We are a consumer brand that sells build-it-yourself science toys, and a contract maker produces them for us. We need a wooden geared robot vehicle kit for children of eight and up, who build it at a desk at home or in class. It should teach what a pair of meshing gears does to the direction of turning. The child must be able to make the finished car run the other way by changing something in its gearing by hand, in plain view, without touching the wiring or the cells.

It runs indoors on tables and smooth hard floors, in short bursts, and gets leaned on. Nobody will solder, and most homes have only a screwdriver. The kit is packed flat in a small box. Users supply the cells and must be able to change them without taking the car apart.

| Need | Target or limit |
|---|---|
| Volume | 20,000 kits a year |
| Cost, packed, without cells | US$4 at most, first-year tooling included |
| Size, moving parts in any position | 200 × 80 × 130 mm (length, width, height) at most |
| Mass without cells | 100 g at most |
| Supply | two AA cells (IEC LR6, up to 14.5 × 50.5 mm), 3 V |
| Power while running | 0.5 W |
| Speed, both directions | 0.15 to 0.3 m/s |
| Hand resting on the middle of the top | 10 N, standing or running |
| Building | one screwdriver; household glue allowed; no soldering |
| Safety | EN 71-1 and EN IEC 62115 |

# The design

**Reversing without a reversing switch**

The brief's hardest line is the change of direction. A polarity switch would be easy, but it hides the lesson in the wiring. The reversal has to come from one more gear between motor and floor.

One way is an idler that slides between the driven gear and a separate road wheel. That needs another axle and a sliding guide. I prefer to let the gears be the wheels. A large gear on each end of the motor shaft runs on the floor on its tooth tips. A smaller gear hangs on an arm at each side of the nose. With the arm back over the top, the small gear lies in mesh and idles, turning the opposite way for all to see. The child lifts the nose and swings the arms forward and under. The small gears then mesh from below, stand on the floor and drive the car backwards.

Tooth tips sound rough, but with 28 teeth on a 40.5 mm circle the axle sinks only 20.25 × (1 − cos 6.4°) = 0.13 mm between tips.

**Gears, arms and the nose**

I choose module 1.35, coarse enough for wooden teeth, with 28 and 24 teeth. At 100 rpm the large gear gives π × 40.5 × 100/60 = 212 mm/s. The small one, 35.1 mm over its tips, turns at 117 rpm and gives 214 mm/s, so both directions run alike.

The gears' nominal centres are 35.1 mm apart and the nose rod is 59 mm ahead of the shaft. An arm shorter than about 24 mm would never reach the mesh. At 28 mm it meets the large gear 23° above and 23° below the line to the shaft. The mesh is the only stop. The gear sinks until the 0.2 mm backlash is gone, 0.2/(2 tan 20°) = 0.27 mm closer. I cut the roots 1.4 modules deep, so the tips still clear them by about a quarter of a millimetre.

In the lower mesh the car tilts nose up by about 5.5° and the large gears hang nearly 6 mm clear. Does the drive push the arm open? About the nose rod, each newton of floor load closes the mesh with 25 N·mm. If the gear slips at a friction of 0.5, the tooth forces open it with about 24 N·mm, but the floor's drag on the tips closes it with another 15. It stays shut.

The pin heads reach slightly behind the outer faces of the side plates. The nose is therefore only 12.4 mm high, and its underside rises from 8 to 12.3 mm above the floor. At the full body depth, the plate would be in the way of the lower pin.

**One motor, and where the weight sits**

Two motors could also drive and reverse, but each weighs about 29 g. A second would take the car from 75 g to over 100 g, and its price counts against four dollars. I take one TT gear motor with a double shaft: 3 V × 0.15 A = 0.45 W.

With cells the car weighs about 126 g, or 1.24 N. If rolling takes a tenth of that, the shaft needs 0.12 N × 20 mm = 2.4 N·mm, against 15 rated. I estimate the centre of mass 18 mm behind the shaft, so the large gears carry 1.24 × 44/62 = 0.88 N. At a friction of 0.5 they slip at 9 N·mm, so pushing against a wall does not stall the motor unless a hand leans on the car. The cells sit 24 mm behind the shaft and help to keep the nose off the floor even with the arms forward.

**Wood from one sheet, the rest from catalogues**

Moulds costing $20,000 would add a dollar per kit in the first year, a quarter of the aim. So every flat piece of the structure is laser cut from 2.5 mm plywood, which needs no tool. The battery holder with its knife switch, the 22 mm wheels and the push-on collars are catalogue parts. Only the gear pins need heading dies.

Sheet thickness varies, so slots are 2.7 mm wide. The grip comes from the cut edges instead, where tenons are 0.2 mm longer than their slots. The two side plates are identical and stand 20 mm apart, the width of the gearbox over its lands. One M3 bolt and the gearbox's own peg hold the motor. The peg sits 13 mm from the bolt. With 10 N on top, the large gears push the shaft up with 7 N, 20.6 mm ahead of the bolt, so the peg takes 7 × 20.6/13 = 11 N. A stall of 40 N·mm is worth only 3 N there. Windows in the plates make room for the lugs of the motor strap, which are wider than the gap between the plates.

Each gear is two plies. The inner ply of the large one fits the shaft's flats. The outer covers the shaft end and takes a screw into it. Both tooth counts are even, so the plies match even if one is turned half round. The gears are painted red.

The rods and pins are 2 mm steel, to suit the bought wheels. With 10 N on top and the car on its small gears, each rear wheel carries 3.6 N, 6 mm outside its plate: 21.6 N·mm on a 2 mm rod is 27.5 MPa, or 55 if one side takes it all. Each arm is pressed lengthwise with about 3 N, which bends the nose rod less than that.

**Wiring and building**

The holder's leads end in a keyed plug and the motor's in a socket. The socket slides into a notch in the tail member, which takes light pulls off the motor's tags. The leads are 26 AWG and the plug is rated 2 A, against about 1 A at stall.

The child presses the two cross pieces into one plate, lays in the motor, adds the second plate and tightens the bolt. Then follow the socket, the deck with its two glued pads, the holder with two screws, and the plug. The axle, rod, wheels, large gears and arms go on from outside. Cells lift out from above. To reach the motor, the outside parts, deck and one plate must come off.

**Check against the brief**

The model that follows doesn't yet have the fuse, the stronger motor, the closer holder or the shorter bolt asked for here. All of them hold up its release.

- Volume: suited; laser cutting and bought parts need no moulds.
- Cost: not shown until quotes for parts, laser time, packing and first-year dies, with the changes asked for here, are added up against US$4. One motor, one sheet thickness and catalogue parts serve it.
- Size: met, within 200 × 80 × 130 mm. It stands at 138 × 53 × 69 mm. At the extremes it is 178 mm long with the arms forward, 66 mm wide with the lever thrown over, and 114 mm high when lifted with the arms straight down and the lever upright. It packs flat, with no piece over 132 mm long or 22.4 mm thick.
- Mass: met by estimate, 75 g of 100 g.
- Supply: partly missed. Cells of 14 to 14.5 mm are held, but the holder's wings do not catch the thinnest cells the standard allows. Order one whose wings also hold a 13.5 mm cell; the thickest will then go in harder, and a child must try whether they can still be changed by hand.
- Power: not shown. Without a hand on top, the expected 0.15 A makes 0.45 W at 3 V and 0.48 W on fresh cells at 3.2 V, too near 0.5 W for a guess; measure the chosen motor both ways. Under the hand load it draws more, at least 3 V × 1 A × 22/40 = 1.65 W. A question for the buyer: must 0.5 W hold then too?
- Speed: met at 100 rpm without a hand on top, 0.21 m/s both ways. Missed under the hand, at about 100 × (40 − 22)/(40 − 2.4) = 48 rpm or 0.10 m/s, until the stronger motor is in. To be tested on tired cells.
- Hand load: missed while running. If rolling takes a tenth of the 11.2 N, the shaft needs 1.12 N × 20 mm = 22 N·mm, above the 15 rated though below the 40 at stall. It needs a motor rated for that torque on 3 V while the car makes at least 0.15 m/s, which without a hand on top keeps to 0.3 m/s and 0.5 W and whose stall current the 2 A plug must still carry. The tenth is a guess, so the drag must be measured in both directions before the motor is chosen. Standing, the steel is met at 55 MPa or less, as even soft C10C yields only at about 180; the wooden teeth, the plastic shaft and the peg are to be tested, with the stronger motor stalled too.
- Building: met, with one screwdriver, fingers on the motor bolt's nut and glue for the pads. The wheels need a firm thumb, about 40 N; let children of eight try, and ease the bores if they can't.
- Safety: missed as long as there is no fuse; the rest is to be tested. Gear pins of 20 mm would stand 6.4 mm past their collars, and a nose rod of 52 mm 4.9 mm at each end. So the pins are 20 − 6.4 = 13.6 mm long and the rod 52 − 2 × 4.9 = 42.2 mm, flush with the collars. Order the holder with a self-resetting fuse between the cells; its room there, where the knife switch now joins them directly, and its rating, cost and voltage drop have to be worked out. The open mesh can nip a finger, with 40/18.9 = 2.1 N at stall; work that out for the stronger motor, and guard the mesh if it can hurt.

Three more weak spots stay open. Wood grips a polished floor poorly, and its tips will wear. Backwards they need a friction of about 0.12/0.55 = 0.22; if they slip, they need a coating that grips. The end of the motor bolt stands 7.2 mm past its nut and passes the teeth of one large gear with only 0.6 mm to spare. It must become an M3 × 30, which ends 2.2 mm past the nut. That still reaches 1.5 mm into the gear's width with the same gap, so test that the teeth never touch it. And the switch contact needs a rounded relief at the root of its jaw, so the holder must be ordered that way.

design.py (build123d, millimetres) builds the pieces and their assembly, and ends with product, the parts list, where each made piece names the folder of its shop programs. Its other words: bodies: what moves as one, the first standing still; joins: how the copies of a body hold; joints: a tree, each at 0 in the pose drawn; holds_by: the pair that keeps a setting, or hand, or load; lifted: off the floor for this move; flexible: thin and springy; stops: copies that meet at the end of a range; followers: pushed along until they touch; rolls: how it runs on the floor; cables: drawn only; order: each copy with the way it comes from, and how far; show: about six seconds of the product at work; along: threaded on before the wire is fixed; pushed: stays until it is moved on; bends: pressed aside as the other moves; posed: set so for the photo, and falls to its stop; carries: the load of its use; yearly: how many are made in a year; spec: the ratings, loads, sizes and flows of such a product; drives: what moves each axis. Part 1 of 2:

FILE: design.py
"""Shuttle gear car: a plywood robot vehicle kit with a TT gear motor and two swinging gears."""
from math import acos, atan2, cos, degrees, hypot, pi, radians, sin, tan

from build123d import *


# Stock and fits
PLY = 2.5
ROD_D = 2
ROD_CHAMFER = 0.3
RUN_HOLE = 2.25  # a rod turns in it
GUIDE_BORE = 2.1  # leads a collar or hub onto its rod
COLLAR_RING_D, COLLAR_RING_L = 1.8, 1.6  # the ring in a collar's bore that grips
HUB_BORE, HUB_GRIP_L = 1.95, 2.5  # grips the end of the plain axle; a thumb seats it with 40 N
MOULD_R = 0.3  # inside corners of mouldings
END_PLAY = 0.2
TENON_H, TENON_PRESS, TENON_LEAD = 2.2, 0.2, 0.4  # a tenon stays below the face and grips with its cut edges
MORTISE_W = PLY + 0.2  # takes the thickest sheet
SCREW_D, SCREW_PITCH, SCREW_FLANGE = 2.3, 0.8, 5.2
SCREW_HEAD_D, SCREW_HEAD_H, SCREW_HEAD_R, SCREW_FLANGE_H, SCREW_POINT = 4, 1.4, 0.9, 0.4, 0.5
SHORT_SCREW, LONG_SCREW = 4.5, 8  # the short one's point stays inside two thin plies
SCREW_CLEAR, SCREW_PILOT = 2.5, 1.8
BOLT_D, BOLT_L, BOLT_CLEAR = 3, 35, 3.2
BOLT_HEAD_D, BOLT_HEAD_H, BOLT_HEAD_R = 5.6, 2.4, 1.3
NUT_FLATS, NUT_H = 5.5, 2.4
LOCK_WASHER_D, LOCK_WASHER_T = 6, 0.4  # DIN 6798 A

# Gears
MODULE, PRESSURE_ANGLE, BACKLASH, DEDENDUM = 1.35, 20, 0.2, 1.4
LARGE_TEETH, SMALL_TEETH = 28, 24  # even numbers: the teeth of two plies match whichever way their holes are laid together
LARGE_SCREW_R, SMALL_SCREW_R = 7.5, 9  # the screws bite in both plies, which keeps the teeth in line
LARGE_TURN = 10 * 360 / LARGE_TEETH  # the row of screws from +x; a tooth stands on the floor
GEAR_RATIO = LARGE_TEETH / SMALL_TEETH
CENTRES = MODULE * (LARGE_TEETH + SMALL_TEETH) / 2

# Axes: x forward from the motor shaft, z up from the floor
SHAFT_Z = MODULE * (LARGE_TEETH + 2) / 2
TYRE_D = 22
AXLE_X, AXLE_Z = -62, TYRE_D / 2
NOSE_X, NOSE_Z = 59, 18.5
ARM_L, ARM_W = 28, 12
NOSE_REACH = hypot(NOSE_X, SHAFT_Z - NOSE_Z)
MESH_ANGLE = degrees(acos((NOSE_REACH**2 + ARM_L**2 - CENTRES**2) / (2 * NOSE_REACH * ARM_L)))
ARM_ANGLE = degrees(atan2(SHAFT_Z - NOSE_Z, -NOSE_X)) - MESH_ANGLE
RIGHT, LEFT = SIDES = (-1, 1)
ARM_LIFT = {RIGHT: 0, LEFT: 7}
ARM_SINK = 0.8  # degrees: the arm's weight takes up the backlash, and the teeth run on both flanks with their tips 0.26 clear of the roots
ARM_SWING = 360 - 2 * MESH_ANGLE + ARM_SINK  # round the nose to the mesh from below, where the small gear carries the car the other way

# TT gear motor, about its output shaft
BOX_FRONT, BOX_REAR, BOX_H, BOX_W, BOX_R = 11.4, -25.5, 22.4, 19, 5
LAND_H, LAND_D, JOURNAL_D, JOURNAL_LAND_D, JOURNAL_PLAY = 0.5, 4.6, 7.2, 10, 0.1
OUTPUT_GEAR_D, OUTPUT_GEAR_W = 11, 15  # without its teeth
TAB_L, TAB_T, TAB_HOLE, SEAM = 5, 2.6, 2.8, 0.2
CASE_HOLES, CASE_HOLE_D = [(8.8, 8.5), (-23.8, 9)], 1.8  # for the screws of the case halves
MOUNT_X, MOUNT_PITCH, MOUNT_D = -20.6, 17.6, 3.1
PEG_X, PEG_D, PEG_H = -11, 4, 2  # on the left face, it keeps the motor from turning about its bolt
SLEEVE_END, SLEEVE_D, SLEEVE_W = -37, 22.2, 17.2
CAN_FRONT, CAN_END, CAN_D, CAN_W = -24.5, -45, 20.2, 15.2
CAP_END, CAP_R, CAP_BOSS_D, CAP_BOSS_H, ROTOR_OUT = -49.5, 0.5, 10, 2, 0.8
LUG_X, LUG_L, LUG_W, LUG_H = -32, 3, 5, 2.4
STRAP_T, STRAP_W, STRAP_HEAD_W, STRAP_HEAD_L, STRAP_FRONT = 0.7, 10, 12, 10, -28.5
STRAP_R, STRAP_EYE_W, STRAP_MARK_X, STRAP_MARK_D, STRAP_EYE_MARK_D = 2, 5.4, -40.5, 4.6, 2.2
MOTOR_TAG_X, MOTOR_TAG_Y, MOTOR_TAG_ROOT, MOTOR_TAG_EYE = -48, -8.3, 5.6, 7.6
MOTOR_TAG_T, MOTOR_TAG_W, MOTOR_TAG_HOLE = 0.4, 2, 0.8
SHAFT_D, SHAFT_FLATS, SHAFT_L, SHAFT_FLAT_L, SHAFT_BORE = 5.4, 3.7, 37, 7.5, 1.8

# Frame
INNER_Y = BOX_W / 2 + LAND_H
OUTER_Y = INNER_Y + PLY
BOLT_Z = SHAFT_Z - MOUNT_PITCH / 2
BODY_REAR, BODY_FRONT, BODY_BOTTOM, BODY_TOP = -60, 12.5, 8, 43.5
NOSE_H, THROAT_R, CORNER_R = 12.4, 10, 1.5
CHIN_FROM, CHIN_TO = 12, 22  # the lower edge rises to the nose
TAIL_R, TAIL_TOP, TAIL_TOE = 4, 20, -56  # the ear for the axle, behind the wheel
WINDOW_X, WINDOW_Z, WINDOW_L, WINDOW_H, WINDOW_R = -38, 20.5, 25, 14, 2
NOTCH_X, NOTCH_W, NOTCH_DEPTH = -45.5, 1.4, 4.2
SHAFT_CLEAR, PEG_CLEAR, SHAFT_SEAT_D = 7.6, 4.2, 5.5
DECK_TENONS = [(-39, 8), (-6, 12)]  # middle and length; unlike, so that the deck fits one way
DECK_W, DECK_R = 30, 5
PAD_W, PAD_PLIES = 14, 2  # under the deck, for the holder's screws
CROSS_TENON = 5
NOSE_MEMBER_X = 43
TAIL_MEMBER_X, TAIL_MEMBER_Z, TAIL_MEMBER_TOP = -58, 15, 24
CROSS_MEMBERS = [(NOSE_MEMBER_X, NOSE_Z), (TAIL_MEMBER_X, TAIL_MEMBER_Z)]

# Plug and socket of the leads, upright in the open tail: two poles at the 2 mm pitch of JST PH
LEAD_D, POLE_PITCH, POLE_PIN, POLE_PIN_L = 1.4, 2, 0.5, 3.4
PLUG_W, PLUG_T, PLUG_L, PLUG_DEPTH, PLUG_KEY_W, PLUG_KEY_H, PLUG_GRIP = 5.8, 4.5, 9, 4.8, 1.2, 0.6, 0.05
SOCKET_W, SOCKET_T, SOCKET_L, SOCKET_Z, SOCKET_GROOVE = 7.4, 6.1, 11, 18, 1
LEAD_SLOT_W, LEAD_SLOT_Z = 5.4, 11.5  # in the tail member, under the socket's seat

# Arms, pins and collars; the stack outward from the side plate
PIN_L, PIN_HEAD_D, PIN_HEAD_H, PIN_HEAD_R = 13.6, 4, 0.6, 0.2  # the pin ends flush with its collar
WASHER_D = 12
COLLAR_D, COLLAR_H, COLLAR_R = 5.4, 3.2, 0.5
NOSE_ROD_L = 42.2  # flush with its collars
AXLE_L = 42
GEAR_Y = SHAFT_L / 2 - PLY
ARM_Y = OUTER_Y + END_PLAY
SMALL_GEAR_Y = NOSE_WASHER_Y = ARM_Y + PLY + END_PLAY
GEAR_WASHER_Y = SMALL_GEAR_Y + 2 * PLY + END_PLAY

# Rear wheels, 22 mm model wheels for a 2 mm axle; z outward from the hub's inner end
HUB_Y = OUTER_Y + 1.5 * END_PLAY
HUB_D = 16.5
HUB_WALL, HUB_BOSS_D, HUB_BOSS_OUT = 1.1, 4.4, 1.4  # the boss keeps the tyre off the side plate
TYRE_W, TYRE_SHOULDER = 8.6, 1.2
HUB_L = HUB_BOSS_OUT + TYRE_W
HUB_MID = HUB_BOSS_OUT + TYRE_W / 2
BEAD_H, BEAD_W = 0.5, 2  # keeps the tyre on
TYRE_STRETCH = 0.4
SPOKES, SPOKE_TURN, WEB_T, WEB_SINK, SPOKE_RIB, SPOKE_RIB_H = 5, 34, 1.8, 0.6, 0.6, 0.5
HUB_WINDOW = [(2.3, 0), (4.9, 1.9), (6.5, 1.1), (6.5, -1.1), (4.9, -1.9)]
TREAD_COUNT, TREAD_ROWS, TREAD_PITCH, TREAD_L, TREAD_W, TREAD_DEPTH, TREAD_SLANT = 28, 4, 1.7, 1.9, 0.8, 0.3, 40

# Battery holder, about the middle of its underside; the bays take two IEC LR6 (AA) cells, 14.5 x 50.5, which the kit leaves to the user
HOLDER_X, HOLDER_Z = -24, BODY_TOP + PLY
HOLDER_L, HOLDER_W, HOLDER_H, HOLDER_R = 58, 32, 15, 4.5
HOLDER_FLOOR, HOLDER_WALL, HOLDER_END, HOLDER_LOW, HOLDER_PARTING = 0.8, 1.4, 1.5, 6.5, 0.8
HOLDER_EDGE_R, HOLDER_BLEND_R = 0.4, 2
DRAFT, INNER_DRAFT, WING_DRAFT = 1, 0.6, 3
CELL_Y, CELL_Z = 7.3, 8
WING_FROM, WING_TO, WING_R, WING_TOP = 8, 24.7, 3, 12.5
WING_CURL, WING_CURL_R = 50, 5.5  # tighter than the cell: the tips bear on it, and a cell of 14 to 14.5 springs them 0.7 to 1.5 to pass its neighbour
CONTACT_Y, CONTACT_Z, RECESS_D, RECESS_DEPTH, END_SLOT_W, END_SLOT_H = 7.5, 7.8, 8, 0.6, 1.4, 8
FLOOR_HOLES = [-16, -8, 8, 16]
HOLDER_SCREWS = [FLOOR_HOLES[1], FLOOR_HOLES[3]]
WIRE_HOLE_X, WIRE_HOLE_D, DECK_WIRE_D = 24.4, 5, 8  # for the leads; their plug passes the deck
EJECTORS, EJECTOR_D, EJECTOR_DEPTH = [-20, -12, 12, 20], 4, 0.1

# Contacts of the holder, z inward from the end wall
STRIP = 0.5
EYELET_D, EYELET_BORE, EYELET_FLANGE, EYELET_RIM, EYELET_HOLE = 2.5, 2, 4.2, 0.6, 2.6
PETALS, PETAL_REACH, PETAL_W, PETAL_T, PETAL_TURN = 5, 2.9, 1.5, 0.5, 54
LEAD_EYE_D, LEAD_EYE_TAIL, LEAD_ANGLE = 3.8, 4.4, 45  # the bare end of a lead, clinched under its eyelet
LEAD_START = 2.4  # the red lead's insulation begins at the eyelet's rim
SPRING_WIRE = 0.5
# degrees, radius and pitch of each bend: the eye, the way out, the cone and the closed end
SPRING_BENDS = [(90, 1.55, 0), (180, 1.55, 0), (180, 2.4, 0), *[(180, 3.3 - 0.1 * k, 2.1) for k in range(8)], (180, 2.5, 0)]
SEAT_R = 4  # the switch contact's disc: 0.4 wider than the spring on it, so that the blade never lies under a coil
LEVER_L, LEVER_W, LEVER_OPEN, LEVER_SHUT, LEVER_BACK = 30, 5.5, 24, 12, 168
LEVER_RAMP = 25  # leads into the blade's notch; at LEVER_OPEN the blade is 1.6 clear of the contact
RIB_AT, RIB_L, RIB_W, RIB_H = 22, 8, 1.5, 0.2
PIP_R, PIP_H, PIP_EDGE = 0.6, 0.2, 0.55  # the jaw snaps over it and keeps the switch shut
# the jaw of the switch: x along its tongue
JAW_ROOT, JAW_Y, JAW_W, JAW_FOOT, JAW_BEND_R, JAW_CORNER_R = -4.2, 5.35, 1.7, -6, 0.5, 0.7
JAW_RELIEF_R = 1  # ends the slit between jaw and seat, so that the jaw's root bends without a notch
JAW_BENDS = [(9, 4.6), (-44, 0.3), (90, 1.4)]  # each bend and the straight after it: the mouth opens 1.9, the blade lifts the jaw 0.2 and its pip 0.4


def polar(r, angle):
    return r * cos(radians(angle)), r * sin(radians(angle))


def gear_outline(teeth):
    """Teeth with round tips and roots, one on +x; each flank is the involute's arc at the pitch circle."""
    pitch_r, step = MODULE * teeth / 2, 360 / teeth
    base_r, flank_r = polar(pitch_r, PRESSURE_ANGLE)
    half_tooth = degrees((pi * MODULE - BACKLASH) / (4 * pitch_r))
    centre = Vector(polar(base_r, half_tooth - PRESSURE_ANGLE))
    tip, root = Vector(pitch_r + MODULE, 0), Vector(polar(pitch_r - DEDENDUM * MODULE, step / 2))

    def flank_end(crest):
        """Where the round through a tip or a root runs into the flank."""
        out, span = crest.normalized(), centre - crest
        radius = (span.length**2 - flank_r**2) / (2 * (flank_r + span.dot(out)))
        return centre + (crest + out * radius - centre).normalized() * flank_r

    fall = [flank_end(tip), Vector(polar(pitch_r, half_tooth)), flank_end(root)]
    rise = [Vector(p.X, -p.Y).rotate(Axis.Z, step) for p in fall[::-1]]
    arcs = [fall, (fall[2], root, rise[0]), rise, (rise[2], tip.rotate(Axis.Z, step), fall[0].rotate(Axis.Z, step))]
    with BuildSketch(mode=Mode.PRIVATE) as outline:
        with BuildLine():
            for k in range(teeth):
                for arc in arcs:
                    ThreePointArc(*[p.rotate(Axis.Z, k * step) for p in arc])
        make_face()
    return outline.sketch


def make_side_plate():
    nose_top, nose_bottom = NOSE_Z + NOSE_H / 2, NOSE_Z - NOSE_H / 2
    with BuildPart() as plate:
        with BuildSketch() as outline:
            with BuildLine():
                Polyline((NOSE_X, nose_top), (BODY_FRONT, nose_top), (BODY_FRONT, BODY_TOP), (BODY_REAR, BODY_TOP), (BODY_REAR, TAIL_TOP),
                         (AXLE_X - TAIL_R, AXLE_Z + TAIL_R), (AXLE_X - TAIL_R, AXLE_Z - TAIL_R), (BODY_REAR, AXLE_Z - TAIL_R), (TAIL_TOE, BODY_BOTTOM),
                         (CHIN_FROM, BODY_BOTTOM), (CHIN_TO, nose_bottom), (NOSE_X, nose_bottom))
                ThreePointArc((NOSE_X, nose_bottom), (NOSE_X + NOSE_H / 2, NOSE_Z), (NOSE_X, nose_top))
            make_face()
            for corner, radius in (((BODY_FRONT, nose_top), THROAT_R), ((BODY_FRONT, BODY_TOP), CORNER_R), ((CHIN_FROM, BODY_BOTTOM), THROAT_R),
                                   ((CHIN_TO, nose_bottom), THROAT_R), ((AXLE_X - TAIL_R, AXLE_Z + TAIL_R), TAIL_R), ((AXLE_X - TAIL_R, AXLE_Z - TAIL_R), TAIL_R)):
                fillet(outline.vertices().sort_by_distance((*corner, 0))[0], radius)
            for x, length in DECK_TENONS:
                with Locations((x, BODY_TOP + TENON_H / 2)):
                    Rectangle(length, TENON_H)
            chamfer(outline.vertices().group_by(Axis.Y)[-1], TENON_LEAD)
            with Locations((NOTCH_X, BODY_TOP - NOTCH_DEPTH / 2)):
                Rectangle(NOTCH_W, NOTCH_DEPTH, mode=Mode.SUBTRACT)
            with Locations((WINDOW_X, WINDOW_Z)):
                RectangleRounded(WINDOW_L, WINDOW_H, WINDOW_R, mode=Mode.SUBTRACT)
            with Locations(*CROSS_MEMBERS):
                Rectangle(MORTISE_W, CROSS_TENON - TENON_PRESS, mode=Mode.SUBTRACT)
        extrude(amount=PLY)
        with Locations((AXLE_X, AXLE_Z), (NOSE_X, NOSE_Z)):
            Hole(RUN_HOLE / 2)
        with Locations((0, SHAFT_Z)):
            Hole(SHAFT_CLEAR / 2)
        with Locations((PEG_X, SHAFT_Z)):
            Hole(PEG_CLEAR / 2)
        with Locations((MOUNT_X, BOLT_Z)):
            Hole(BOLT_CLEAR / 2)
    return plate.part


def member_outline(top):
    """A cross member about the middle of its tenons, up to that height."""
    with BuildSketch(mode=Mode.PRIVATE) as outline:
        with Locations((0, top)):
            Rectangle(2 * INNER_Y, top + NOSE_H / 2, align=(Align.CENTER, Align.MAX))
        Rectangle(2 * (INNER_Y + TENON_H), CROSS_TENON)
        chamfer([v for v in outline.vertices() if abs(v.X) > INNER_Y + PLY / 2], TENON_LEAD)
    return outline.sketch


def make_cross_member():
    with BuildPart() as member:
        extrude(member_outline(NOSE_H / 2), amount=PLY)
    return member.part


def make_tail_member():
    """Its open notch grips the socket, which takes the pull of the leads off the motor's tags."""
    with BuildPart() as member:
        with BuildSketch() as outline:
            add(member_outline(TAIL_MEMBER_TOP - TAIL_MEMBER_Z))
            for width, bottom in ((SOCKET_W - TENON_PRESS, SOCKET_Z), (LEAD_SLOT_W, LEAD_SLOT_Z)):
                with Locations((0, bottom - TAIL_MEMBER_Z)):
                    Rectangle(width, TAIL_MEMBER_TOP, align=(Align.CENTER, Align.MIN), mode=Mode.SUBTRACT)
            chamfer(outline.vertices().group_by(Axis.Y)[-1], 2 * TENON_LEAD)
        extrude(amount=PLY)
    return member.part


def make_deck():
    with BuildPart() as deck:
        with BuildSketch():
            with Locations(((BODY_REAR + BODY_FRONT) / 2, 0)):
                RectangleRounded(BODY_FRONT - BODY_REAR, DECK_W, DECK_R)
            for x, length in DECK_TENONS:
                with Locations((x, 0)), GridLocations(0, INNER_Y + OUTER_Y, 1, 2):
                    Rectangle(length - TENON_PRESS, MORTISE_W, mode=Mode.SUBTRACT)
        extrude(amount=PLY)
        with Locations(*[(HOLDER_X + x, 0) for x in HOLDER_SCREWS]):
            Hole(SCREW_PILOT / 2)
        with Locations((HOLDER_X - WIRE_HOLE_X, 0)):
            Hole(DECK_WIRE_D / 2)
    return deck.part


def make_deck_pad():
    places = [(x, 0) for x in HOLDER_SCREWS]
    with BuildPart() as pad:
        with BuildSketch():
            SlotCenterPoint((sum(HOLDER_SCREWS) / 2, 0), places[0], PAD_W)
        extrude(amount=PLY)
        with Locations(*places):
            Hole(SCREW_PILOT / 2)
    return pad.part


def make_large_gear_inner():
    with BuildPart() as gear:
        extrude(gear_outline(LARGE_TEETH), amount=PLY)
        with BuildSketch():  # fits the double-flat TT shaft
            Circle(SHAFT_SEAT_D / 2)
            Rectangle(2 * SHAFT_D, SHAFT_FLATS, mode=Mode.INTERSECT)
        extrude(amount=PLY, mode=Mode.SUBTRACT)
        with PolarLocations(LARGE_SCREW_R, 2):
            Hole(SCREW_PILOT / 2)
    return gear.part


def make_large_gear_outer():
    with BuildPart() as gear:
        extrude(gear_outline(LARGE_TEETH), amount=PLY)
        Hole(SCREW_CLEAR / 2)
        with PolarLocations(LARGE_SCREW_R, 2):
            Hole(SCREW_PILOT / 2)
    return gear.part


def make_small_gear_ply():
    with BuildPart() as gear:
        extrude(gear_outline(SMALL_TEETH), amount=PLY)
        Hole(RUN_HOLE / 2)
        with PolarLocations(SMALL_SCREW_R, 2):
            Hole(SCREW_PILOT / 2)
    return gear.part


def make_arm():
    with BuildPart() as arm:
        with BuildSketch():
            SlotCenterPoint((ARM_L / 2, 0), (0, 0), ARM_W)
        extrude(amount=PLY)
        with Locations((0, 0), (ARM_L, 0)):
            Hole(RUN_HOLE / 2)
    return arm.part


def make_washer():
    with BuildPart() as washer:
        with BuildSketch():
            Circle(WASHER_D / 2)
        extrude(amount=PLY)
        Hole(RUN_HOLE / 2)
    return washer.part


def rod(length):
    with BuildPart() as wire:
        Cylinder(ROD_D / 2, length)
        chamfer(wire.edges().filter_by(GeomType.CIRCLE), ROD_CHAMFER)
    return wire.part


def make_nose_rod():
    return rod(NOSE_ROD_L)


def make_rear_axle():
    return rod(AXLE_L)


def make_gear_pin():
    with BuildPart() as pin:
        with BuildSketch():
            Circle(PIN_HEAD_D / 2)
        extrude(amount=-PIN_HEAD_H)
        fillet(pin.edges().sort_by(Axis.Z)[0], PIN_HEAD_R)
        with BuildSketch():
            Circle(ROD_D / 2)
        extrude(amount=PIN_L)
        chamfer(pin.edges().sort_by(Axis.Z)[-1], ROD_CHAMFER)
    return pin.part


def make_collar():
    mouth = GUIDE_BORE / 2
    ring = [(COLLAR_RING_D / 2, (COLLAR_H + way * COLLAR_RING_L) / 2) for way in (1, -1)]
    with BuildPart() as collar:
        with BuildSketch(Plane.XZ) as section:
            Polygon((mouth, 0), (COLLAR_D / 2, 0), (COLLAR_D / 2, COLLAR_H), (mouth, COLLAR_H), *ring, align=None)
            fillet(section.vertices().group_by(Axis.X)[-1], COLLAR_R)
        revolve(axis=Axis.Z)
    return collar.part


def rim_seat(inset=0):
    """The rim's outside with its bead, as (radius, z) from the inner side out."""
    r, lean = HUB_D / 2 - inset, TYRE_W / 2 * tan(radians(DRAFT))
    return [(r - lean, HUB_BOSS_OUT), (r, HUB_MID - BEAD_W / 2), (r + BEAD_H, HUB_MID - BEAD_W / 4),
            (r + BEAD_H, HUB_MID + BEAD_W / 4), (r, HUB_MID + BEAD_W / 2), (r - lean, HUB_L)]


def make_wheel_hub():
    face, inside = HUB_L - WEB_SINK, HUB_D / 2 - HUB_WALL
    back = face - WEB_T
    lean = back * tan(radians(DRAFT))
    with BuildPart() as hub:
        with BuildSketch(Plane.XZ) as section:
            Polygon((0, 0), (HUB_BOSS_D / 2 - lean, 0), (HUB_BOSS_D / 2, back), (inside - lean, back), (inside, HUB_BOSS_OUT), *rim_seat(),
                    (inside + WEB_SINK / 2, HUB_L), (inside, face), (0, face), align=None)
            fillet(section.vertices().filter_by_position(Axis.Y, back - MOULD_R, back + MOULD_R), MOULD_R)
        revolve(axis=Axis.Z)
        with BuildSketch(mode=Mode.PRIVATE) as windows:
            with PolarLocations(0, SPOKES):
                Polygon(*HUB_WINDOW[::-1], align=None)
        with BuildSketch(Plane.XY.offset(face)):  # a rib round each window forks the spokes
            add(windows.sketch)
            offset(amount=SPOKE_RIB, kind=Kind.ARC)
        extrude(amount=SPOKE_RIB_H)
        with BuildSketch(Plane.XY.offset(back)):
            add(windows.sketch)
        extrude(amount=WEB_T + WEB_SINK, mode=Mode.SUBTRACT)
        with Locations(Plane.XY.reverse()):  # the axle seats on the bore's floor
            Hole(HUB_BORE / 2, AXLE_L / 2 - HUB_Y)
            CounterSinkHole(GUIDE_BORE / 2, GUIDE_BORE / 2 + ROD_CHAMFER, AXLE_L / 2 - HUB_Y - HUB_GRIP_L, 90)
    return hub.part


def make_tyre():
    with BuildPart() as tyre:
        with BuildSketch(Plane.XZ) as section:
            Polygon((TYRE_D / 2, HUB_BOSS_OUT), (TYRE_D / 2, HUB_L), *rim_seat(TYRE_STRETCH / 2)[::-1], align=None)
            fillet(section.vertices().group_by(Axis.X)[-1], TYRE_SHOULDER)
        revolve(axis=Axis.Z)
        sipes = [Rot(0, 0, (k + row / 2) * 360 / TREAD_COUNT) * Pos(TYRE_D / 2, 0, HUB_MID + (row - (TREAD_ROWS - 1) / 2) * TREAD_PITCH) * Rot(TREAD_SLANT * (-1) ** row, 0, 0)
                 for k in range(TREAD_COUNT) for row in range(TREAD_ROWS)]
        with Locations(*sipes):
            Box(2 * TREAD_DEPTH, TREAD_W, TREAD_L, mode=Mode.SUBTRACT)
    return tyre.part


def wing_arc(radius):
    """Three points of a wing's curl round the cell, as (y, z)."""
    return [(HOLDER_W / 2 - HOLDER_WALL - WING_CURL_R + y, CELL_Z + z) for y, z in (polar(radius, a) for a in (0, WING_CURL / 2, WING_CURL))]


def four_corners(shape):
    """A shape with its mirror images about both middle planes."""
    pair = [shape, shape.mirror(Plane.XZ)]
    return pair + [s.mirror(Plane.YZ) for s in pair]


def wing_outline():
    """A wing's side view, leaning in at both ends."""
    lean = (WING_TOP - HOLDER_LOW) * tan(radians(WING_DRAFT))
    return [(WING_FROM, HOLDER_LOW), (WING_TO, HOLDER_LOW), (WING_TO - lean, WING_TOP), (WING_FROM + lean, WING_TOP)]


def holder_side(z):
    return HOLDER_W / 2 - (z - HOLDER_PARTING) * tan(radians(DRAFT))


def wings():
    """The four wings that curl over the cells and keep them in."""
    inner, outer = wing_arc(WING_CURL_R), wing_arc(WING_CURL_R + HOLDER_WALL + holder_side(CELL_Z) - HOLDER_W / 2)
    with BuildPart(mode=Mode.PRIVATE) as wing:
        with BuildSketch(Plane.YZ):
            with BuildLine():
                ThreePointArc(*inner)
                Line(inner[2], outer[2])
                ThreePointArc(*outer)
                Polyline(outer[0], (holder_side(HOLDER_LOW), HOLDER_LOW), (inner[0][0], HOLDER_LOW), inner[0])
            make_face()
        extrude(amount=HOLDER_L / 2)
        with BuildSketch(Plane.XZ) as side:
            Polygon(*wing_outline(), align=None)
            fillet(side.vertices().group_by(Axis.Y)[-1], WING_R)
        extrude(amount=-HOLDER_W, mode=Mode.INTERSECT)
    return four_corners(wing.part)


def end_wall_x(z):
    """The inner face of an end wall at that height."""
    return HOLDER_L / 2 - HOLDER_END + (z - CONTACT_Z) * tan(radians(INNER_DRAFT))


def both_sides(*half):
    """The corners of an outline from those of its right half, bottom first."""
    return [*half, *[(-x, y) for x, y in half[::-1]]]


def cell_bay():
    inside = HOLDER_W / 2 - HOLDER_WALL
    across = [(inside, z) for z in (HOLDER_FLOOR, 2 * HOLDER_H)]
    along = [(end_wall_x(z), z) for z in (HOLDER_FLOOR, 2 * HOLDER_H)]
    with BuildPart(mode=Mode.PRIVATE) as bay:
        for plane, half, radius, mode in ((Plane.YZ, across, HOLDER_BLEND_R, Mode.ADD), (Plane.XZ, along, MOULD_R, Mode.INTERSECT)):
            with BuildSketch(plane) as section:
                Polygon(*both_sides(*half), align=None)
                fillet(section.vertices().group_by(Axis.Y)[0], radius)
            extrude(amount=HOLDER_L, both=True, mode=mode)
    return bay.part


def make_battery_holder():
    with BuildPart() as holder:
        with BuildSketch(Plane.YZ) as end:
            half = [(HOLDER_W / 2 - HOLDER_PARTING / 2, 0), (HOLDER_W / 2, HOLDER_PARTING), (holder_side(HOLDER_H), HOLDER_H)]
            Polygon(*both_sides(*half), align=None)
            fillet(end.vertices().group_by(Axis.Y)[-1], HOLDER_R)
        extrude(amount=HOLDER_L / 2, both=True)
        fillet([e for face in holder.faces().filter_by(Axis.X) for e in face.edges() if e.center().Z > HOLDER_PARTING], HOLDER_EDGE_R)
        with BuildSketch(Plane.XZ):
            half = [(HOLDER_L / 2 - HOLDER_PARTING / 2, 0), (HOLDER_L / 2, HOLDER_PARTING), (HOLDER_L / 2, HOLDER_H)]
            Polygon(*both_sides(*half), align=None)
        extrude(amount=HOLDER_W, both=True, mode=Mode.INTERSECT)
        add(cell_bay(), mode=Mode.SUBTRACT)
        with BuildSketch(Plane.XZ):
            Polygon(*both_sides(*[(end_wall_x(z), z) for z in (HOLDER_LOW, 2 * HOLDER_H)]), align=None)
        extrude(amount=HOLDER_W, both=True, mode=Mode.SUBTRACT)
        add(wings())
        for way in (1, -1):  # the rear wall is like the front one
            wall = Plane((way * HOLDER_L / 2, 0, CONTACT_Z), x_dir=(0, 1, 0), z_dir=(way, 0, 0))
            with Locations(wall), GridLocations(2 * CONTACT_Y, 0, 2, 1):
                CounterBoreHole(EYELET_HOLE / 2, RECESS_D / 2, RECESS_DEPTH, 2 * HOLDER_END)
            with BuildSketch(wall):
                Rectangle(END_SLOT_W, END_SLOT_H)
            extrude(amount=-RECESS_DEPTH, mode=Mode.SUBTRACT)
        floor = Plane.XY.offset(HOLDER_FLOOR)
        with Locations(floor):
            with Locations(*[(x, 0) for x in FLOOR_HOLES]):
                Hole(SCREW_CLEAR / 2, HOLDER_FLOOR)
            with GridLocations(2 * WIRE_HOLE_X, 0, 2, 1):
                Hole(WIRE_HOLE_D / 2, HOLDER_FLOOR)
            with Locations(*[(x, side * CELL_Y) for x in EJECTORS for side in SIDES]):
                Hole(EJECTOR_D / 2, EJECTOR_DEPTH)
    return holder.part


def make_contact_spring():
    at, heading = Vector(-SPRING_BENDS[0][1], 0, SPRING_WIRE / 2), 180
    points = [at]
    for angle, radius, pitch in SPRING_BENDS:
        centre = at - Vector(*polar(radius, heading))
        points += [centre + Vector(*polar(radius, heading + a), pitch * a / 360) for a in range(30, angle + 1, 30)]
        at, heading = points[-1], heading + angle
    with BuildPart() as spring:
        with BuildLine() as coil:
            path = Spline(*points)
        with BuildSketch(Plane(path @ 0, z_dir=path % 0)):
            Circle(SPRING_WIRE / 2)
        sweep(path=coil.line)
    return spring.part


def make_switch_lever():
    """x along the blade, y toward its lower edge."""
    seat = Vector(polar(2 * CONTACT_Y, LEVER_SHUT))
    with BuildPart() as lever:
        with BuildSketch():
            SlotCenterPoint((LEVER_L / 2, 0), (0, 0), LEVER_W)
            with Locations(Location(seat, -LEVER_RAMP)):  # the notch clears the spring and stops on the contact's disc
                Circle(SEAT_R, mode=Mode.SUBTRACT)
                Rectangle(3 * SEAT_R, 2 * SEAT_R, align=(Align.MAX, Align.CENTER), mode=Mode.SUBTRACT)
        extrude(amount=STRIP)
        Hole(EYELET_HOLE / 2)
        with Locations((seat.X + JAW_Y, LEVER_W / 2 - PIP_EDGE, STRIP + PIP_H - PIP_R)):
            Sphere(PIP_R, arc_size1=30, align=None)
        for z, mode in ((STRIP, Mode.ADD), (0, Mode.SUBTRACT)):
            with BuildSketch(Plane.XY.offset(z)), Locations((RIB_AT, 0)):
                SlotOverall(RIB_L + 2 * RIB_H, RIB_W + 2 * RIB_H)
            extrude(amount=RIB_H, taper=45, mode=mode)
    return lever.part


def make_switch_contact():
    """The spring's seat, a foot that stands on the holder's floor and keeps it from turning, and the jaw beside the spring."""
    drop = (CONTACT_Z - HOLDER_FLOOR - MOULD_R) / cos(radians(LEVER_SHUT))
    near, far = JAW_Y - JAW_W / 2, JAW_Y + JAW_W / 2
    foot = [(JAW_FOOT, JAW_Y), *[(-drop - y * tan(radians(LEVER_SHUT)), y) for y in (SEAT_R / 2, -SEAT_R)]]
    with BuildPart() as contact:
        with BuildSketch() as plate:
            with BuildLine():
                ThreePointArc((0, -SEAT_R), (SEAT_R, 0), (0, SEAT_R))
                Polyline((0, SEAT_R), (JAW_ROOT, SEAT_R), (JAW_ROOT, far), *foot, (0, -SEAT_R))
            make_face()
            fillet([plate.vertices().sort_by_distance((*corner, 0))[0] for corner in foot], JAW_CORNER_R)
            with Locations((JAW_ROOT, near - JAW_RELIEF_R)):
                Circle(JAW_RELIEF_R, mode=Mode.SUBTRACT)
        extrude(amount=STRIP)
        Hole(EYELET_HOLE / 2)
        with BuildLine(mode=Mode.PRIVATE) as middle:
            at, way = Vector(JAW_ROOT, STRIP / 2), Vector(1, 0)
            for angle, straight in JAW_BENDS:
                bend = JernArc(at, way, JAW_BEND_R + STRIP / 2, angle)
                at, way = bend @ 1 + (bend % 1) * straight, bend % 1
                Line(bend @ 1, at)
        with BuildSketch(Plane.YZ.offset(JAW_ROOT)), Locations((JAW_Y, STRIP / 2)):
            Rectangle(JAW_W, STRIP)
        sweep(path=Plane.XZ.offset(-JAW_Y) * middle.wire())
    return contact.part


def make_lead_eye():
    with BuildPart() as eye:
        with BuildSketch():
            Circle(LEAD_EYE_D / 2)
            SlotCenterPoint((LEAD_EYE_TAIL / 2, 0), (0, 0), STRIP)
        extrude(amount=STRIP)
        Hole(EYELET_HOLE / 2)
    return eye.part


def plug_outline(less=0):
    with BuildSketch(mode=Mode.PRIVATE) as outline:
        Rectangle(PLUG_T - less, PLUG_W - less)
        with Locations((-PLUG_T / 2, 0)):
            Rectangle(2 * PLUG_KEY_H, PLUG_KEY_W)
    return outline.sketch


def make_lead_plug():
    """z from its nose toward the leads."""
    with BuildPart() as plug:
        extrude(plug_outline(), amount=PLUG_L)
        chamfer(plug.edges().group_by(Axis.Z)[0], MOULD_R)
        with GridLocations(0, POLE_PITCH, 1, 2):
            Box(POLE_PIN, POLE_PIN, 2 * POLE_PIN_L, mode=Mode.SUBTRACT)
            with Locations((0, 0, PLUG_L)):
                Hole(LEAD_D / 2, LEAD_D)
    return plug.part


def make_lead_socket():
    """z from the leads toward its mouth; the grooves in its sides slide onto a panel."""
    floor = Plane.XY.offset(SOCKET_L - PLUG_DEPTH)
    with BuildPart() as socket:
        with BuildSketch():
            Rectangle(SOCKET_T, SOCKET_W + 2 * SOCKET_GROOVE)
            with GridLocations(0, SOCKET_W + SOCKET_GROOVE, 1, 2):
                Rectangle(PLY - PLUG_GRIP, SOCKET_GROOVE, mode=Mode.SUBTRACT)
            with Locations((-SOCKET_T / 2, 0)):
                Rectangle(2 * PLUG_KEY_H, 2 * PLUG_KEY_W)
        extrude(amount=SOCKET_L)
        with BuildSketch(floor):
            add(plug_outline(PLUG_GRIP))
        extrude(amount=PLUG_DEPTH, mode=Mode.SUBTRACT)
        with BuildSketch(floor), GridLocations(0, POLE_PITCH, 1, 2):
            Rectangle(POLE_PIN, POLE_PIN)
        extrude(amount=POLE_PIN_L)
        with Locations(Plane.XY.reverse()), GridLocations(0, POLE_PITCH, 1, 2):
            Hole(LEAD_D / 2, LEAD_D)
    return socket.part


def eyelet(stack):
    """A brass eyelet through the end wall and what lies on it, its tail split into a star."""
    under = RECESS_DEPTH - HOLDER_END
    with BuildPart() as rivet:
        with BuildSketch(Plane.XY.offset(stack)):
            Circle(EYELET_FLANGE / 2)
        extrude(amount=EYELET_RIM)
        fillet(rivet.edges().sort_by(Axis.Z)[-1], 0.8 * EYELET_RIM)
        with BuildSketch(Plane.XY.offset(under - PETAL_T)):
            with PolarLocations(PETAL_REACH / 2, PETALS):
                SlotOverall(PETAL_REACH, PETAL_W)
        extrude(amount=PETAL_T)
        with BuildSketch(Plane.XY.offset(under - PETAL_T)):
            Circle(EYELET_D / 2)
        extrude(amount=stack - under + PETAL_T)
        with Locations((0, 0, stack + EYELET_RIM)):
            CounterSinkHole(EYELET_BORE / 2, EYELET_HOLE / 2, None, 90)
    return rivet.part


def make_plus_eyelet():
    return eyelet(STRIP)


def make_spring_eyelet():
    return eyelet(STRIP + SPRING_WIRE)


def flatted(diameter, flats, x):
    """A round section with two flats, across the motor at that x."""
    with BuildSketch(Plane.YZ.offset(x), mode=Mode.PRIVATE) as section:
        Circle(diameter / 2)
        Rectangle(flats, 2 * diameter, mode=Mode.INTERSECT)
    return section.sketch


def make_gearbox():
    with BuildPart() as box:
        with BuildSketch(Plane.XZ) as side:
            with Locations(((BOX_FRONT + BOX_REAR) / 2, 0)):
                Rectangle(BOX_FRONT - BOX_REAR, BOX_H)
            fillet(side.vertices().group_by(Axis.X)[-1], BOX_R)
        extrude(amount=BOX_W / 2, both=True)
        with BuildSketch(Plane.XZ):
            Circle(JOURNAL_LAND_D / 2)
            with Locations((MOUNT_X, 0)), GridLocations(0, MOUNT_PITCH, 1, 2):
                Circle(LAND_D / 2)
        extrude(amount=INNER_Y, both=True)
        with BuildSketch(Plane.XZ), Locations((PEG_X, 0)):
            Circle(PEG_D / 2)
        extrude(amount=-INNER_Y - PEG_H)
        with BuildSketch(Plane.XZ), Locations((BOX_FRONT + TAB_L / 2, 0)):
            Rectangle(TAB_L, TAB_L)
            Circle(TAB_HOLE / 2, mode=Mode.SUBTRACT)
        extrude(amount=TAB_T / 2, both=True)
        extrude(flatted(SLEEVE_D, SLEEVE_W, SLEEVE_END), amount=BOX_REAR - SLEEVE_END)
        with Locations((LUG_X, 0, 0)):
            Box(LUG_L, SLEEVE_W + 2 * LUG_H, LUG_W)
        chamfer(box.edges().filter_by(Axis.Z).filter_by(lambda e: abs(e.center().Y) > INNER_Y).group_by(Axis.X)[0], LUG_L / 3)
        extrude(flatted(CAN_D, CAN_W, SLEEVE_END), amount=CAN_FRONT - SLEEVE_END, mode=Mode.SUBTRACT)
        with Locations(Plane.XZ):
            Hole((JOURNAL_D + JOURNAL_PLAY) / 2)
            with Locations((MOUNT_X, 0)), GridLocations(0, MOUNT_PITCH, 1, 2):
                Hole(MOUNT_D / 2)
        with Locations(Plane.XZ.offset(BOX_W / 2)), Locations(*[(x, way * z) for x, z in CASE_HOLES for way in (1, -1)]):
            Hole(CASE_HOLE_D / 2, CASE_HOLE_D)
        with Locations(((BOX_REAR + BOX_FRONT - BOX_R) / 2, 0)), Locations((0, 0, BOX_H / 2), (0, 0, -BOX_H / 2)):
            Box(BOX_FRONT - BOX_REAR, SEAM, 2 * SEAM, mode=Mode.SUBTRACT)
        Cylinder((OUTPUT_GEAR_D + JOURNAL_PLAY) / 2, OUTPUT_GEAR_W + END_PLAY, rotation=(90, 0, 0), mode=Mode.SUBTRACT)
    return box.part


def make_output_shaft():
    with BuildPart() as shaft:
        Cylinder(SHAFT_D / 2, SHAFT_L)
        Cylinder(JOURNAL_D / 2, 2 * INNER_Y)
        Cylinder(OUTPUT_GEAR_D / 2, OUTPUT_GEAR_W)
        for way in (1, -1):
            with Locations(Plane((0, 0, way * SHAFT_L / 2), x_dir=(1, 0, 0), z_dir=(0, 0, way))):
                with GridLocations(0, SHAFT_FLATS + SHAFT_D, 1, 2):
                    Box(SHAFT_D, SHAFT_D, 2 * SHAFT_FLAT_L, mode=Mode.SUBTRACT)
                Hole(SHAFT_BORE / 2, SHAFT_FLAT_L)
    return shaft.part


def make_motor_can():
    with BuildPart() as can:
        extrude(flatted(CAN_D, CAN_W, CAN_END), amount=CAN_FRONT - CAN_END)
    return can.part


def make_motor_cap():
    with BuildPart() as cap:
        extrude(flatted(CAN_D, CAN_W, CAP_END), amount=CAN_END - CAP_END)
        fillet(cap.faces().sort_by(Axis.X)[0].edges(), CAP_R)
        with BuildSketch(Plane.YZ.offset(CAP_END)):
            Circle(CAP_BOSS_D / 2)
        extrude(amount=-CAP_BOSS_H)
        with BuildSketch(Plane.YZ.offset(CAP_END)):
            Circle(ROD_D / 2)
        extrude(amount=-CAP_BOSS_H - ROTOR_OUT)
    return cap.part


def make_motor_strap():
    with BuildPart() as strap:
        for grow, mode in ((STRAP_T, Mode.ADD), (0, Mode.SUBTRACT)):
            with BuildSketch() as loop:
                with Locations((CAP_END - grow, 0)):
                    Rectangle(STRAP_FRONT - CAP_END + grow, SLEEVE_W + 2 * grow, align=(Align.MIN, Align.CENTER))
                fillet(loop.vertices().group_by(Axis.X)[0], STRAP_R + grow)
            extrude(amount=STRAP_HEAD_W / 2, both=True, mode=mode)
        with BuildSketch(Plane.XZ):
            with Locations((STRAP_FRONT - STRAP_HEAD_L, 0)), GridLocations(0, STRAP_W + STRAP_HEAD_W, 1, 2):
                Rectangle(STRAP_FRONT - STRAP_HEAD_L - CAP_END, STRAP_HEAD_W, align=(Align.MAX, Align.CENTER))
            with Locations((LUG_X + LUG_L / 2, 0)):
                Rectangle(2 * LUG_L, STRAP_EYE_W, align=(Align.MAX, Align.CENTER))
        extrude(amount=SLEEVE_W, both=True, mode=Mode.SUBTRACT)
        with Locations(Plane.YZ.offset(CAP_END)):
            Hole(CAP_BOSS_D / 2, 2 * STRAP_T)
        with Locations(Plane.XZ.offset(SLEEVE_W / 2 + STRAP_T)):
            with Locations((STRAP_MARK_X, 0)):
                Hole(STRAP_MARK_D / 2, EJECTOR_DEPTH)
            with Locations((LUG_X - LUG_L / 2, 0)), GridLocations(0, (STRAP_EYE_W + STRAP_HEAD_W) / 2, 1, 2):
                Hole(STRAP_EYE_MARK_D / 2, EJECTOR_DEPTH)
    return strap.part


def make_motor_tag():
    """z outward from the flat of the end cap, x toward the eye."""
    rise, reach = -MOTOR_TAG_Y - CAN_W / 2, MOTOR_TAG_EYE - MOTOR_TAG_ROOT
    with BuildPart() as tag:
        Box(MOTOR_TAG_T, MOTOR_TAG_W, rise, align=(Align.MIN, Align.CENTER, Align.MIN))
        with BuildSketch(Plane.XY.offset(rise)):
            Rectangle(reach, MOTOR_TAG_W, align=(Align.MIN, Align.CENTER))
            with Locations((reach, 0)):
                Circle(MOTOR_TAG_W / 2)
                Circle(MOTOR_TAG_HOLE / 2, mode=Mode.SUBTRACT)
        extrude(amount=-MOTOR_TAG_T)
    return tag.part


def cross_recess(top, thread):
    """The room of a Phillips drive in a head."""
    width, depth = 1.1 * thread, thread / 2
    with BuildPart(mode=Mode.PRIVATE) as recess:
        with BuildSketch(Plane.XY.offset(top)):
            Rectangle(width, width / 4)
            Rectangle(width / 4, width)
        extrude(amount=-depth)
        with Locations((0, 0, top - depth / 2)):
            Cone(width / 5, width / 2, depth, mode=Mode.INTERSECT)
    return recess.part


def flange_screw(length):
    with BuildPart() as screw:
        with BuildSketch(Plane.XZ) as section:
            crown = (SCREW_HEAD_D / 2, SCREW_HEAD_H)
            Polygon((0, -length), (SCREW_D / 2 - SCREW_POINT, -length), (SCREW_D / 2, SCREW_POINT - length), (SCREW_D / 2, 0), (SCREW_FLANGE / 2, 0),
                    (SCREW_FLANGE / 2, SCREW_FLANGE_H), (SCREW_HEAD_D / 2, SCREW_FLANGE_H), crown, (0, SCREW_HEAD_H), align=None)
            fillet(section.vertices().sort_by_distance((*crown, 0))[0], SCREW_HEAD_R)
        revolve(axis=Axis.Z)
        add(cross_recess(SCREW_HEAD_H, SCREW_D), mode=Mode.SUBTRACT)
    return screw.part


def make_short_screw():
    return flange_screw(SHORT_SCREW)


def make_long_screw():
    return flange_screw(LONG_SCREW)

def make_motor_bolt():
    with BuildPart() as bolt:
        Cylinder(BOLT_HEAD_D / 2, BOLT_HEAD_H, align=(Align.CENTER, Align.CENTER, Align.MIN))
        fillet(bolt.edges().sort_by(Axis.Z)[-1], BOLT_HEAD_R)
        Cylinder(BOLT_D / 2, BOLT_L, align=(Align.CENTER, Align.CENTER, Align.MAX))
        chamfer(bolt.edges().sort_by(Axis.Z)[0], ROD_CHAMFER)
        add(cross_recess(BOLT_HEAD_H, BOLT_D), mode=Mode.SUBTRACT)
    return bolt.part


def make_lock_washer():
    with BuildPart() as washer:
        with BuildSketch():  # without its teeth
            Circle(LOCK_WASHER_D / 2)
        extrude(amount=LOCK_WASHER_T)
        Hole(BOLT_CLEAR / 2)
    return washer.part


def make_nut():
    with BuildPart() as nut:
        with BuildSketch():
            RegularPolygon(NUT_FLATS / 2, 6, major_radius=False)
        extrude(amount=NUT_H)
        Hole(BOLT_D / 2)
    return nut.part


FRONT, REAR = 1, -1


def outward(side, x, y, z, angle=0):
    """A place on that side of the car: z points outward, x at that angle above the car's +x."""
    along, up = polar(1, angle)
    return Plane((x, side * y, z), x_dir=(along, 0, up), z_dir=(0, side, 0)).location


def on_wall(end, side, lift=0, angle=0):
    """A place at a contact of the holder: z points into the bay, x at that angle above the car's +y."""
    lean = Plane((HOLDER_X + end * end_wall_x(CONTACT_Z), side * CONTACT_Y, HOLDER_Z + CONTACT_Z), x_dir=(0, 1, 0),
                 z_dir=(-end * cos(radians(INNER_DRAFT)), 0, sin(radians(INNER_DRAFT))))
    return lean.location * Pos(0, 0, lift) * Rot(0, 0, -end * angle)


CONTACT_PLACE = on_wall(FRONT, LEFT, 0, LEVER_SHUT + 90)
SOCKET_PLACE = Pos(TAIL_MEMBER_X, 0, SOCKET_Z)
PLUG_PLACE = SOCKET_PLACE * Pos(0, 0, SOCKET_L - PLUG_DEPTH)


def on_lead_eye(side, lift=0):
    return on_wall(REAR, side, lift, -90 - side * LEAD_ANGLE)


def across(x, z):
    """The place of a cross member, by the middle of its tenons."""
    return Pos(x - PLY / 2, 0, z) * Plane.YZ.location


def pin_place(side):
    along, up = polar(ARM_L, ARM_ANGLE - ARM_LIFT[side])
    return NOSE_X + along, NOSE_Z + up


def small_gear_turn(side, teeth_on):
    """The angle of a small gear's screw row: in mesh with the large gear, and so many teeth on."""
    x, z = pin_place(side)
    line = degrees(atan2(z - SHAFT_Z, x))
    return line + 180 + (line - LARGE_TURN % (360 / LARGE_TEETH)) * GEAR_RATIO + (teeth_on + 0.5) * 360 / SMALL_TEETH


SMALL_TURNS = {RIGHT: small_gear_turn(RIGHT, 6), LEFT: small_gear_turn(LEFT, -4)}


def on_shaft(side, plies):
    return outward(side, 0, GEAR_Y + plies * PLY, SHAFT_Z, LARGE_TURN)


def on_pin(side, y):
    x, z = pin_place(side)
    return outward(side, x, y, z, SMALL_TURNS[side])


def on_nose(side, y):
    return outward(side, NOSE_X, y, NOSE_Z, ARM_ANGLE - ARM_LIFT[side])


def on_axle(side, y):
    return outward(side, AXLE_X, y, AXLE_Z, SPOKE_TURN)


if __name__ == "__main__":
    side_plate, arm, washer, collar = make_side_plate(), make_arm(), make_washer(), make_collar()
    large_inner, large_outer, small_ply = make_large_gear_inner(), make_large_gear_outer(), make_small_gear_ply()
    pin, hub, tyre, motor_tag = make_gear_pin(), make_wheel_hub(), make_tyre(), make_motor_tag()
    deck_pad, short_screw, long_screw = make_deck_pad(), make_short_screw(), make_long_screw()
    spring, lead_eye, plus_eyelet, spring_eyelet = make_contact_spring(), make_lead_eye(), make_plus_eyelet(), make_spring_eyelet()
    motor = Pos(0, 0, SHAFT_Z)
    assembly = Compound(children=[
        *[Pos(0, y, 0) * Rot(90, 0, 0) * side_plate for y in (-INNER_Y, OUTER_Y)],  # Side plate
        across(NOSE_MEMBER_X, NOSE_Z) * make_cross_member(),  # Cross member-1
        across(TAIL_MEMBER_X, TAIL_MEMBER_Z) * make_tail_member(),  # Tail member-1
        Pos(0, 0, BODY_TOP) * make_deck(),  # Deck-1
        *[Pos(HOLDER_X, 0, BODY_TOP - (k + 1) * PLY) * deck_pad for k in range(PAD_PLIES)],  # Deck pad
        motor * make_gearbox(),  # Gearbox-1
        motor * make_motor_can(),  # Motor can-1
        motor * make_motor_cap(),  # Motor cap-1
        motor * make_motor_strap(),  # Motor strap-1
        *[outward(RIGHT, MOTOR_TAG_X, CAN_W / 2, SHAFT_Z + way * MOTOR_TAG_ROOT, way * 90) * motor_tag for way in (-1, 1)],  # Motor tag
        outward(RIGHT, 0, 0, SHAFT_Z, LARGE_TURN) * make_output_shaft(),  # Output shaft-1
        outward(LEFT, MOUNT_X, OUTER_Y, BOLT_Z) * make_motor_bolt(),  # Motor bolt-1
        outward(RIGHT, MOUNT_X, OUTER_Y, BOLT_Z) * make_lock_washer(),  # Lock washer-1
        outward(RIGHT, MOUNT_X, OUTER_Y + LOCK_WASHER_T, BOLT_Z) * make_nut(),  # Nut-1
        *[on_shaft(side, 0) * large_inner for side in SIDES],  # Large gear inner
        *[on_shaft(side, 1) * large_outer for side in SIDES],  # Large gear outer
        *[on_shaft(side, 2) * long_screw for side in SIDES],  # Long screw
        *[on_shaft(side, 2) * Pos(x, 0) * short_screw for side in SIDES for x in (-LARGE_SCREW_R, LARGE_SCREW_R)],  # Short screw
        on_nose(RIGHT, 0) * make_nose_rod(),  # Nose rod-1
        *[on_nose(side, ARM_Y) * arm for side in SIDES],  # Arm
        *[on_nose(side, NOSE_WASHER_Y) * washer for side in SIDES],  # Washer
        *[on_nose(side, NOSE_WASHER_Y + PLY) * collar for side in SIDES],  # Collar
        *[on_pin(side, ARM_Y) * pin for side in SIDES],  # Gear pin
        *[on_pin(side, y) * small_ply for y in (SMALL_GEAR_Y, SMALL_GEAR_Y + PLY) for side in SIDES],  # Small gear ply
        *[on_pin(side, SMALL_GEAR_Y + 2 * PLY) * Pos(x, 0) * short_screw for side in SIDES for x in (-SMALL_SCREW_R, SMALL_SCREW_R)],  # Short screw
        *[on_pin(side, GEAR_WASHER_Y) * washer for side in SIDES],  # Washer
        *[on_pin(side, GEAR_WASHER_Y + PLY) * collar for side in SIDES],  # Collar
        on_axle(RIGHT, 0) * make_rear_axle(),  # Rear axle-1
        *[on_axle(side, HUB_Y) * hub for side in SIDES],  # Wheel hub
        *[on_axle(side, HUB_Y) * tyre for side in SIDES],  # Tyre
        Pos(HOLDER_X, 0, HOLDER_Z) * make_battery_holder(),  # Battery holder-1
        *[Pos(HOLDER_X + x, 0, HOLDER_Z + HOLDER_FLOOR) * long_screw for x in HOLDER_SCREWS],  # Long screw
        on_wall(FRONT, RIGHT, 0, LEVER_OPEN) * make_switch_lever(),  # Switch lever-1
        CONTACT_PLACE * make_switch_contact(),  # Switch contact-1
        *[on_lead_eye(side) * lead_eye for side in SIDES],  # Lead eye
        on_wall(REAR, RIGHT, STRIP) * spring,  # Contact spring-1
        on_wall(FRONT, LEFT, STRIP, LEVER_SHUT + 180) * spring,  # Contact spring-2
        *[on_wall(end, side, 0, PETAL_TURN) * spring_eyelet for end, side in ((REAR, RIGHT), (FRONT, LEFT))],  # Spring eyelet
        *[on_wall(end, side, 0, PETAL_TURN) * plus_eyelet for end, side in ((FRONT, RIGHT), (REAR, LEFT))],  # Plus eyelet
        SOCKET_PLACE * make_lead_socket(),  # Lead socket-1
        PLUG_PLACE * make_lead_plug(),  # Lead plug-1
    ])

MOTOR = "TT gear motor 3 V 0.15 A, 48:1 gearbox, double shaft, with 26 AWG leads"
HOLDER = "battery holder 2 x AA 3 V with knife switch and 26 AWG leads"
WHEEL = f"model wheel {TYRE_D} x {TYRE_W} with rubber tyre, push fit on a {ROD_D} mm axle"
RED = "#d23230 paint"
ACROSS, UP, DOWN = [0, 1, 0], [0, 0, 1], [0, 0, -1]


def wood(folder, finish="plywood"):
    return {"folder": folder, "material": "plywood", "finish": finish}


def tapping_screw(length):
    return {"bought": f"flange-head tapping screw {SCREW_D} x {length}, cross recess", "material": "steel", "finish": "nickel",
            "threads": [{"male": True, "d": SCREW_D, "pitch": -SCREW_PITCH, "from": [0, 0, 0], "to": [0, 0, -length]}]}


def put(*copies, way=None, travel=None):
    return {"put": list(copies), "from": list(way), "travel": travel} if way else {"put": list(copies)}


def point(place, x=0, y=0, z=0):
    return list((place * Pos(x, y, z)).position)


def side_steps(n, side):
    """Wheel, large gear, arm and small gear of one side; n is 1 on the right and 2 on the left."""
    out = (0, side, 0)
    return [
        put(f"Wheel hub-{n}", f"Tyre-{n}", way=out, travel=12),
        {"group": f"large gear {n}", "steps": [
            put(f"Large gear inner-{n}"), put(f"Large gear outer-{n}", way=out, travel=5),
            put(f"Short screw-{2 * n - 1}", f"Short screw-{2 * n}", way=out, travel=8)]},
        put(f"@large gear {n}", way=out, travel=12),
        put(f"Long screw-{n}", way=out, travel=10),
        {"group": f"small gear {n}", "steps": [
            put(f"Small gear ply-{n}"), put(f"Small gear ply-{n + 2}", way=out, travel=5),
            put(f"Short screw-{2 * n + 3}", f"Short screw-{2 * n + 4}", way=out, travel=8)]},
        {"group": f"arm {n}", "steps": [
            put(f"Gear pin-{n}"), put(f"Arm-{n}", way=out, travel=22), put(f"@small gear {n}", way=out, travel=20),
            put(f"Washer-{n + 2}", way=out, travel=15), put(f"Collar-{n + 2}", way=out, travel=12)]},
        put(f"@arm {n}", way=out, travel=18),
        put(f"Washer-{n}", way=out, travel=14),
        put(f"Collar-{n}", way=out, travel=12),
    ]


def arm_range(side):
    return [-ARM_SINK - ARM_LIFT[side], ARM_SWING - ARM_LIFT[side]]


def lead(finish, *through):
    return {"d": LEAD_D, "finish": finish, "through": [["frame", at, way] for at, way in through]}


def holder_lead(side, start, finish):
    """From the rear eyelet on that side, through the holder's floor and the deck, to the plug."""
    y, hole = side * POLE_PITCH / 2, HOLDER_X - WIRE_HOLE_X
    return lead(finish, (point(on_lead_eye(side, LEAD_D / 2), start), [0, -side, -1]), ([hole - 1.2, y, HOLDER_Z], [0.1, -0.2 * side, -1]),
                ([hole - 5.3, y, 39.5], [-1, 0, -0.7]), (point(PLUG_PLACE, 0, y, PLUG_L), DOWN))


def motor_lead(side, finish, *way):
    """From that pole of the socket, out through the tail member's slot, to a tag of the motor."""
    return lead(finish, (point(SOCKET_PLACE, 0, side * POLE_PITCH / 2), DOWN), *way)


NAMES = {1: "right", 2: "left"}
LEVER_PIVOT = on_wall(FRONT, RIGHT)
TAG_FACE = MOTOR_TAG_Y - LEAD_D / 2
RED_LEAD, BLACK_LEAD = "#b01c28 plastic", "black plastic"

product = {
    "name": "Wooden geared robot vehicle kit, toy shuttle gear car",
    "yearly": 20000,
    "pieces": {
        "Side plate": wood("side_plate"),
        "Cross member": wood("cross_member"),
        "Tail member": wood("tail_member"),
        "Deck": wood("deck"),
        "Deck pad": wood("deck_pad"),
        "Arm": wood("arm"),
        "Washer": wood("washer"),
        "Large gear inner": wood("large_gear_inner", RED),
        "Large gear outer": wood("large_gear_outer", RED),
        "Small gear ply": wood("small_gear_ply", RED),
        "Nose rod": {"folder": "nose_rod", "material": "cold-heading steel C10C", "finish": "nickel"},
        "Rear axle": {"folder": "rear_axle", "material": "cold-heading steel C10C", "finish": "nickel"},
        "Gear pin": {"folder": "gear_pin", "material": "cold-heading steel C10C", "finish": "nickel"},
        "Collar": {"bought": f"push-on shaft sleeve for a {ROD_D} mm model axle", "material": "LDPE", "finish": "#f7a055 plastic"},
        "Wheel hub": {"bought": WHEEL, "material": "PP", "finish": "white plastic"},
        "Tyre": {"bought": WHEEL, "material": "TPE", "finish": "black rubber"},
        "Battery holder": {"bought": HOLDER, "material": "PP", "finish": "#2c2e31 plastic"},
        "Contact spring": {"bought": HOLDER, "material": "stainless spring steel 301", "finish": "stainless steel", "flexible": True},
        "Switch lever": {"bought": HOLDER, "material": "stainless spring steel 301", "finish": "nickel"},
        "Switch contact": {"bought": HOLDER, "material": "spring steel", "finish": "nickel", "flexible": True},
        "Lead eye": {"bought": HOLDER, "material": "copper", "finish": "copper"},
        "Plus eyelet": {"bought": HOLDER, "material": "brass", "finish": "brass"},
        "Spring eyelet": {"bought": HOLDER, "material": "brass", "finish": "brass"},
        "Lead plug": {"bought": "keyed 2-pole plug, pitch 2, with crimp contacts, 2 A", "material": "PA6", "finish": "white plastic"},
        "Lead socket": {"bought": "keyed 2-pole slide-in panel socket, pitch 2, with crimp contacts, 2 A", "material": "PA6", "finish": "white plastic"},
        "Gearbox": {"bought": MOTOR, "material": "ABS", "finish": "#f0c010 plastic", "grams": 10},
        "Output shaft": {"bought": MOTOR, "material": "acetal (POM)", "finish": "white plastic", "grams": 1.5},
        "Motor can": {"bought": MOTOR, "material": "steel", "finish": "zinc steel", "grams": 15},
        "Motor cap": {"bought": MOTOR, "material": "PA6", "finish": "black plastic", "grams": 1.5},
        "Motor strap": {"bought": MOTOR, "material": "PVC", "finish": "clear", "grams": 0.5},
        "Motor tag": {"bought": MOTOR, "material": "copper", "finish": "copper"},
        "Short screw": tapping_screw(SHORT_SCREW),
        "Long screw": tapping_screw(LONG_SCREW),
        "Motor bolt": {"bought": f"ISO7045 M3x{BOLT_L}"},
        "Lock washer": {"bought": "serrated lock washer DIN 6798 A 3.2", "material": "spring steel", "finish": "zinc steel"},
        "Nut": {"bought": "ISO4032 M3"},
    },
    "bodies": {
        "frame": ["Side plate-1", "Side plate-2"],
        "drive shaft": ["Output shaft-1", *[f"{piece}-{n}" for piece in ("Large gear inner", "Large gear outer", "Long screw") for n in NAMES],
                        *[f"Short screw-{n}" for n in range(1, 5)]],
        "rear wheels": ["Rear axle-1", *[f"{piece}-{n}" for piece in ("Wheel hub", "Tyre") for n in NAMES]],
        **{f"{name} arm": [f"Arm-{n}", f"Gear pin-{n}", f"Washer-{n + 2}", f"Collar-{n + 2}"] for n, name in NAMES.items()},
        **{f"{name} gear": [f"Small gear ply-{n}", f"Small gear ply-{n + 2}", f"Short screw-{2 * n + 3}", f"Short screw-{2 * n + 4}"] for n, name in NAMES.items()},
        "lever": ["Switch lever-1"],
    },
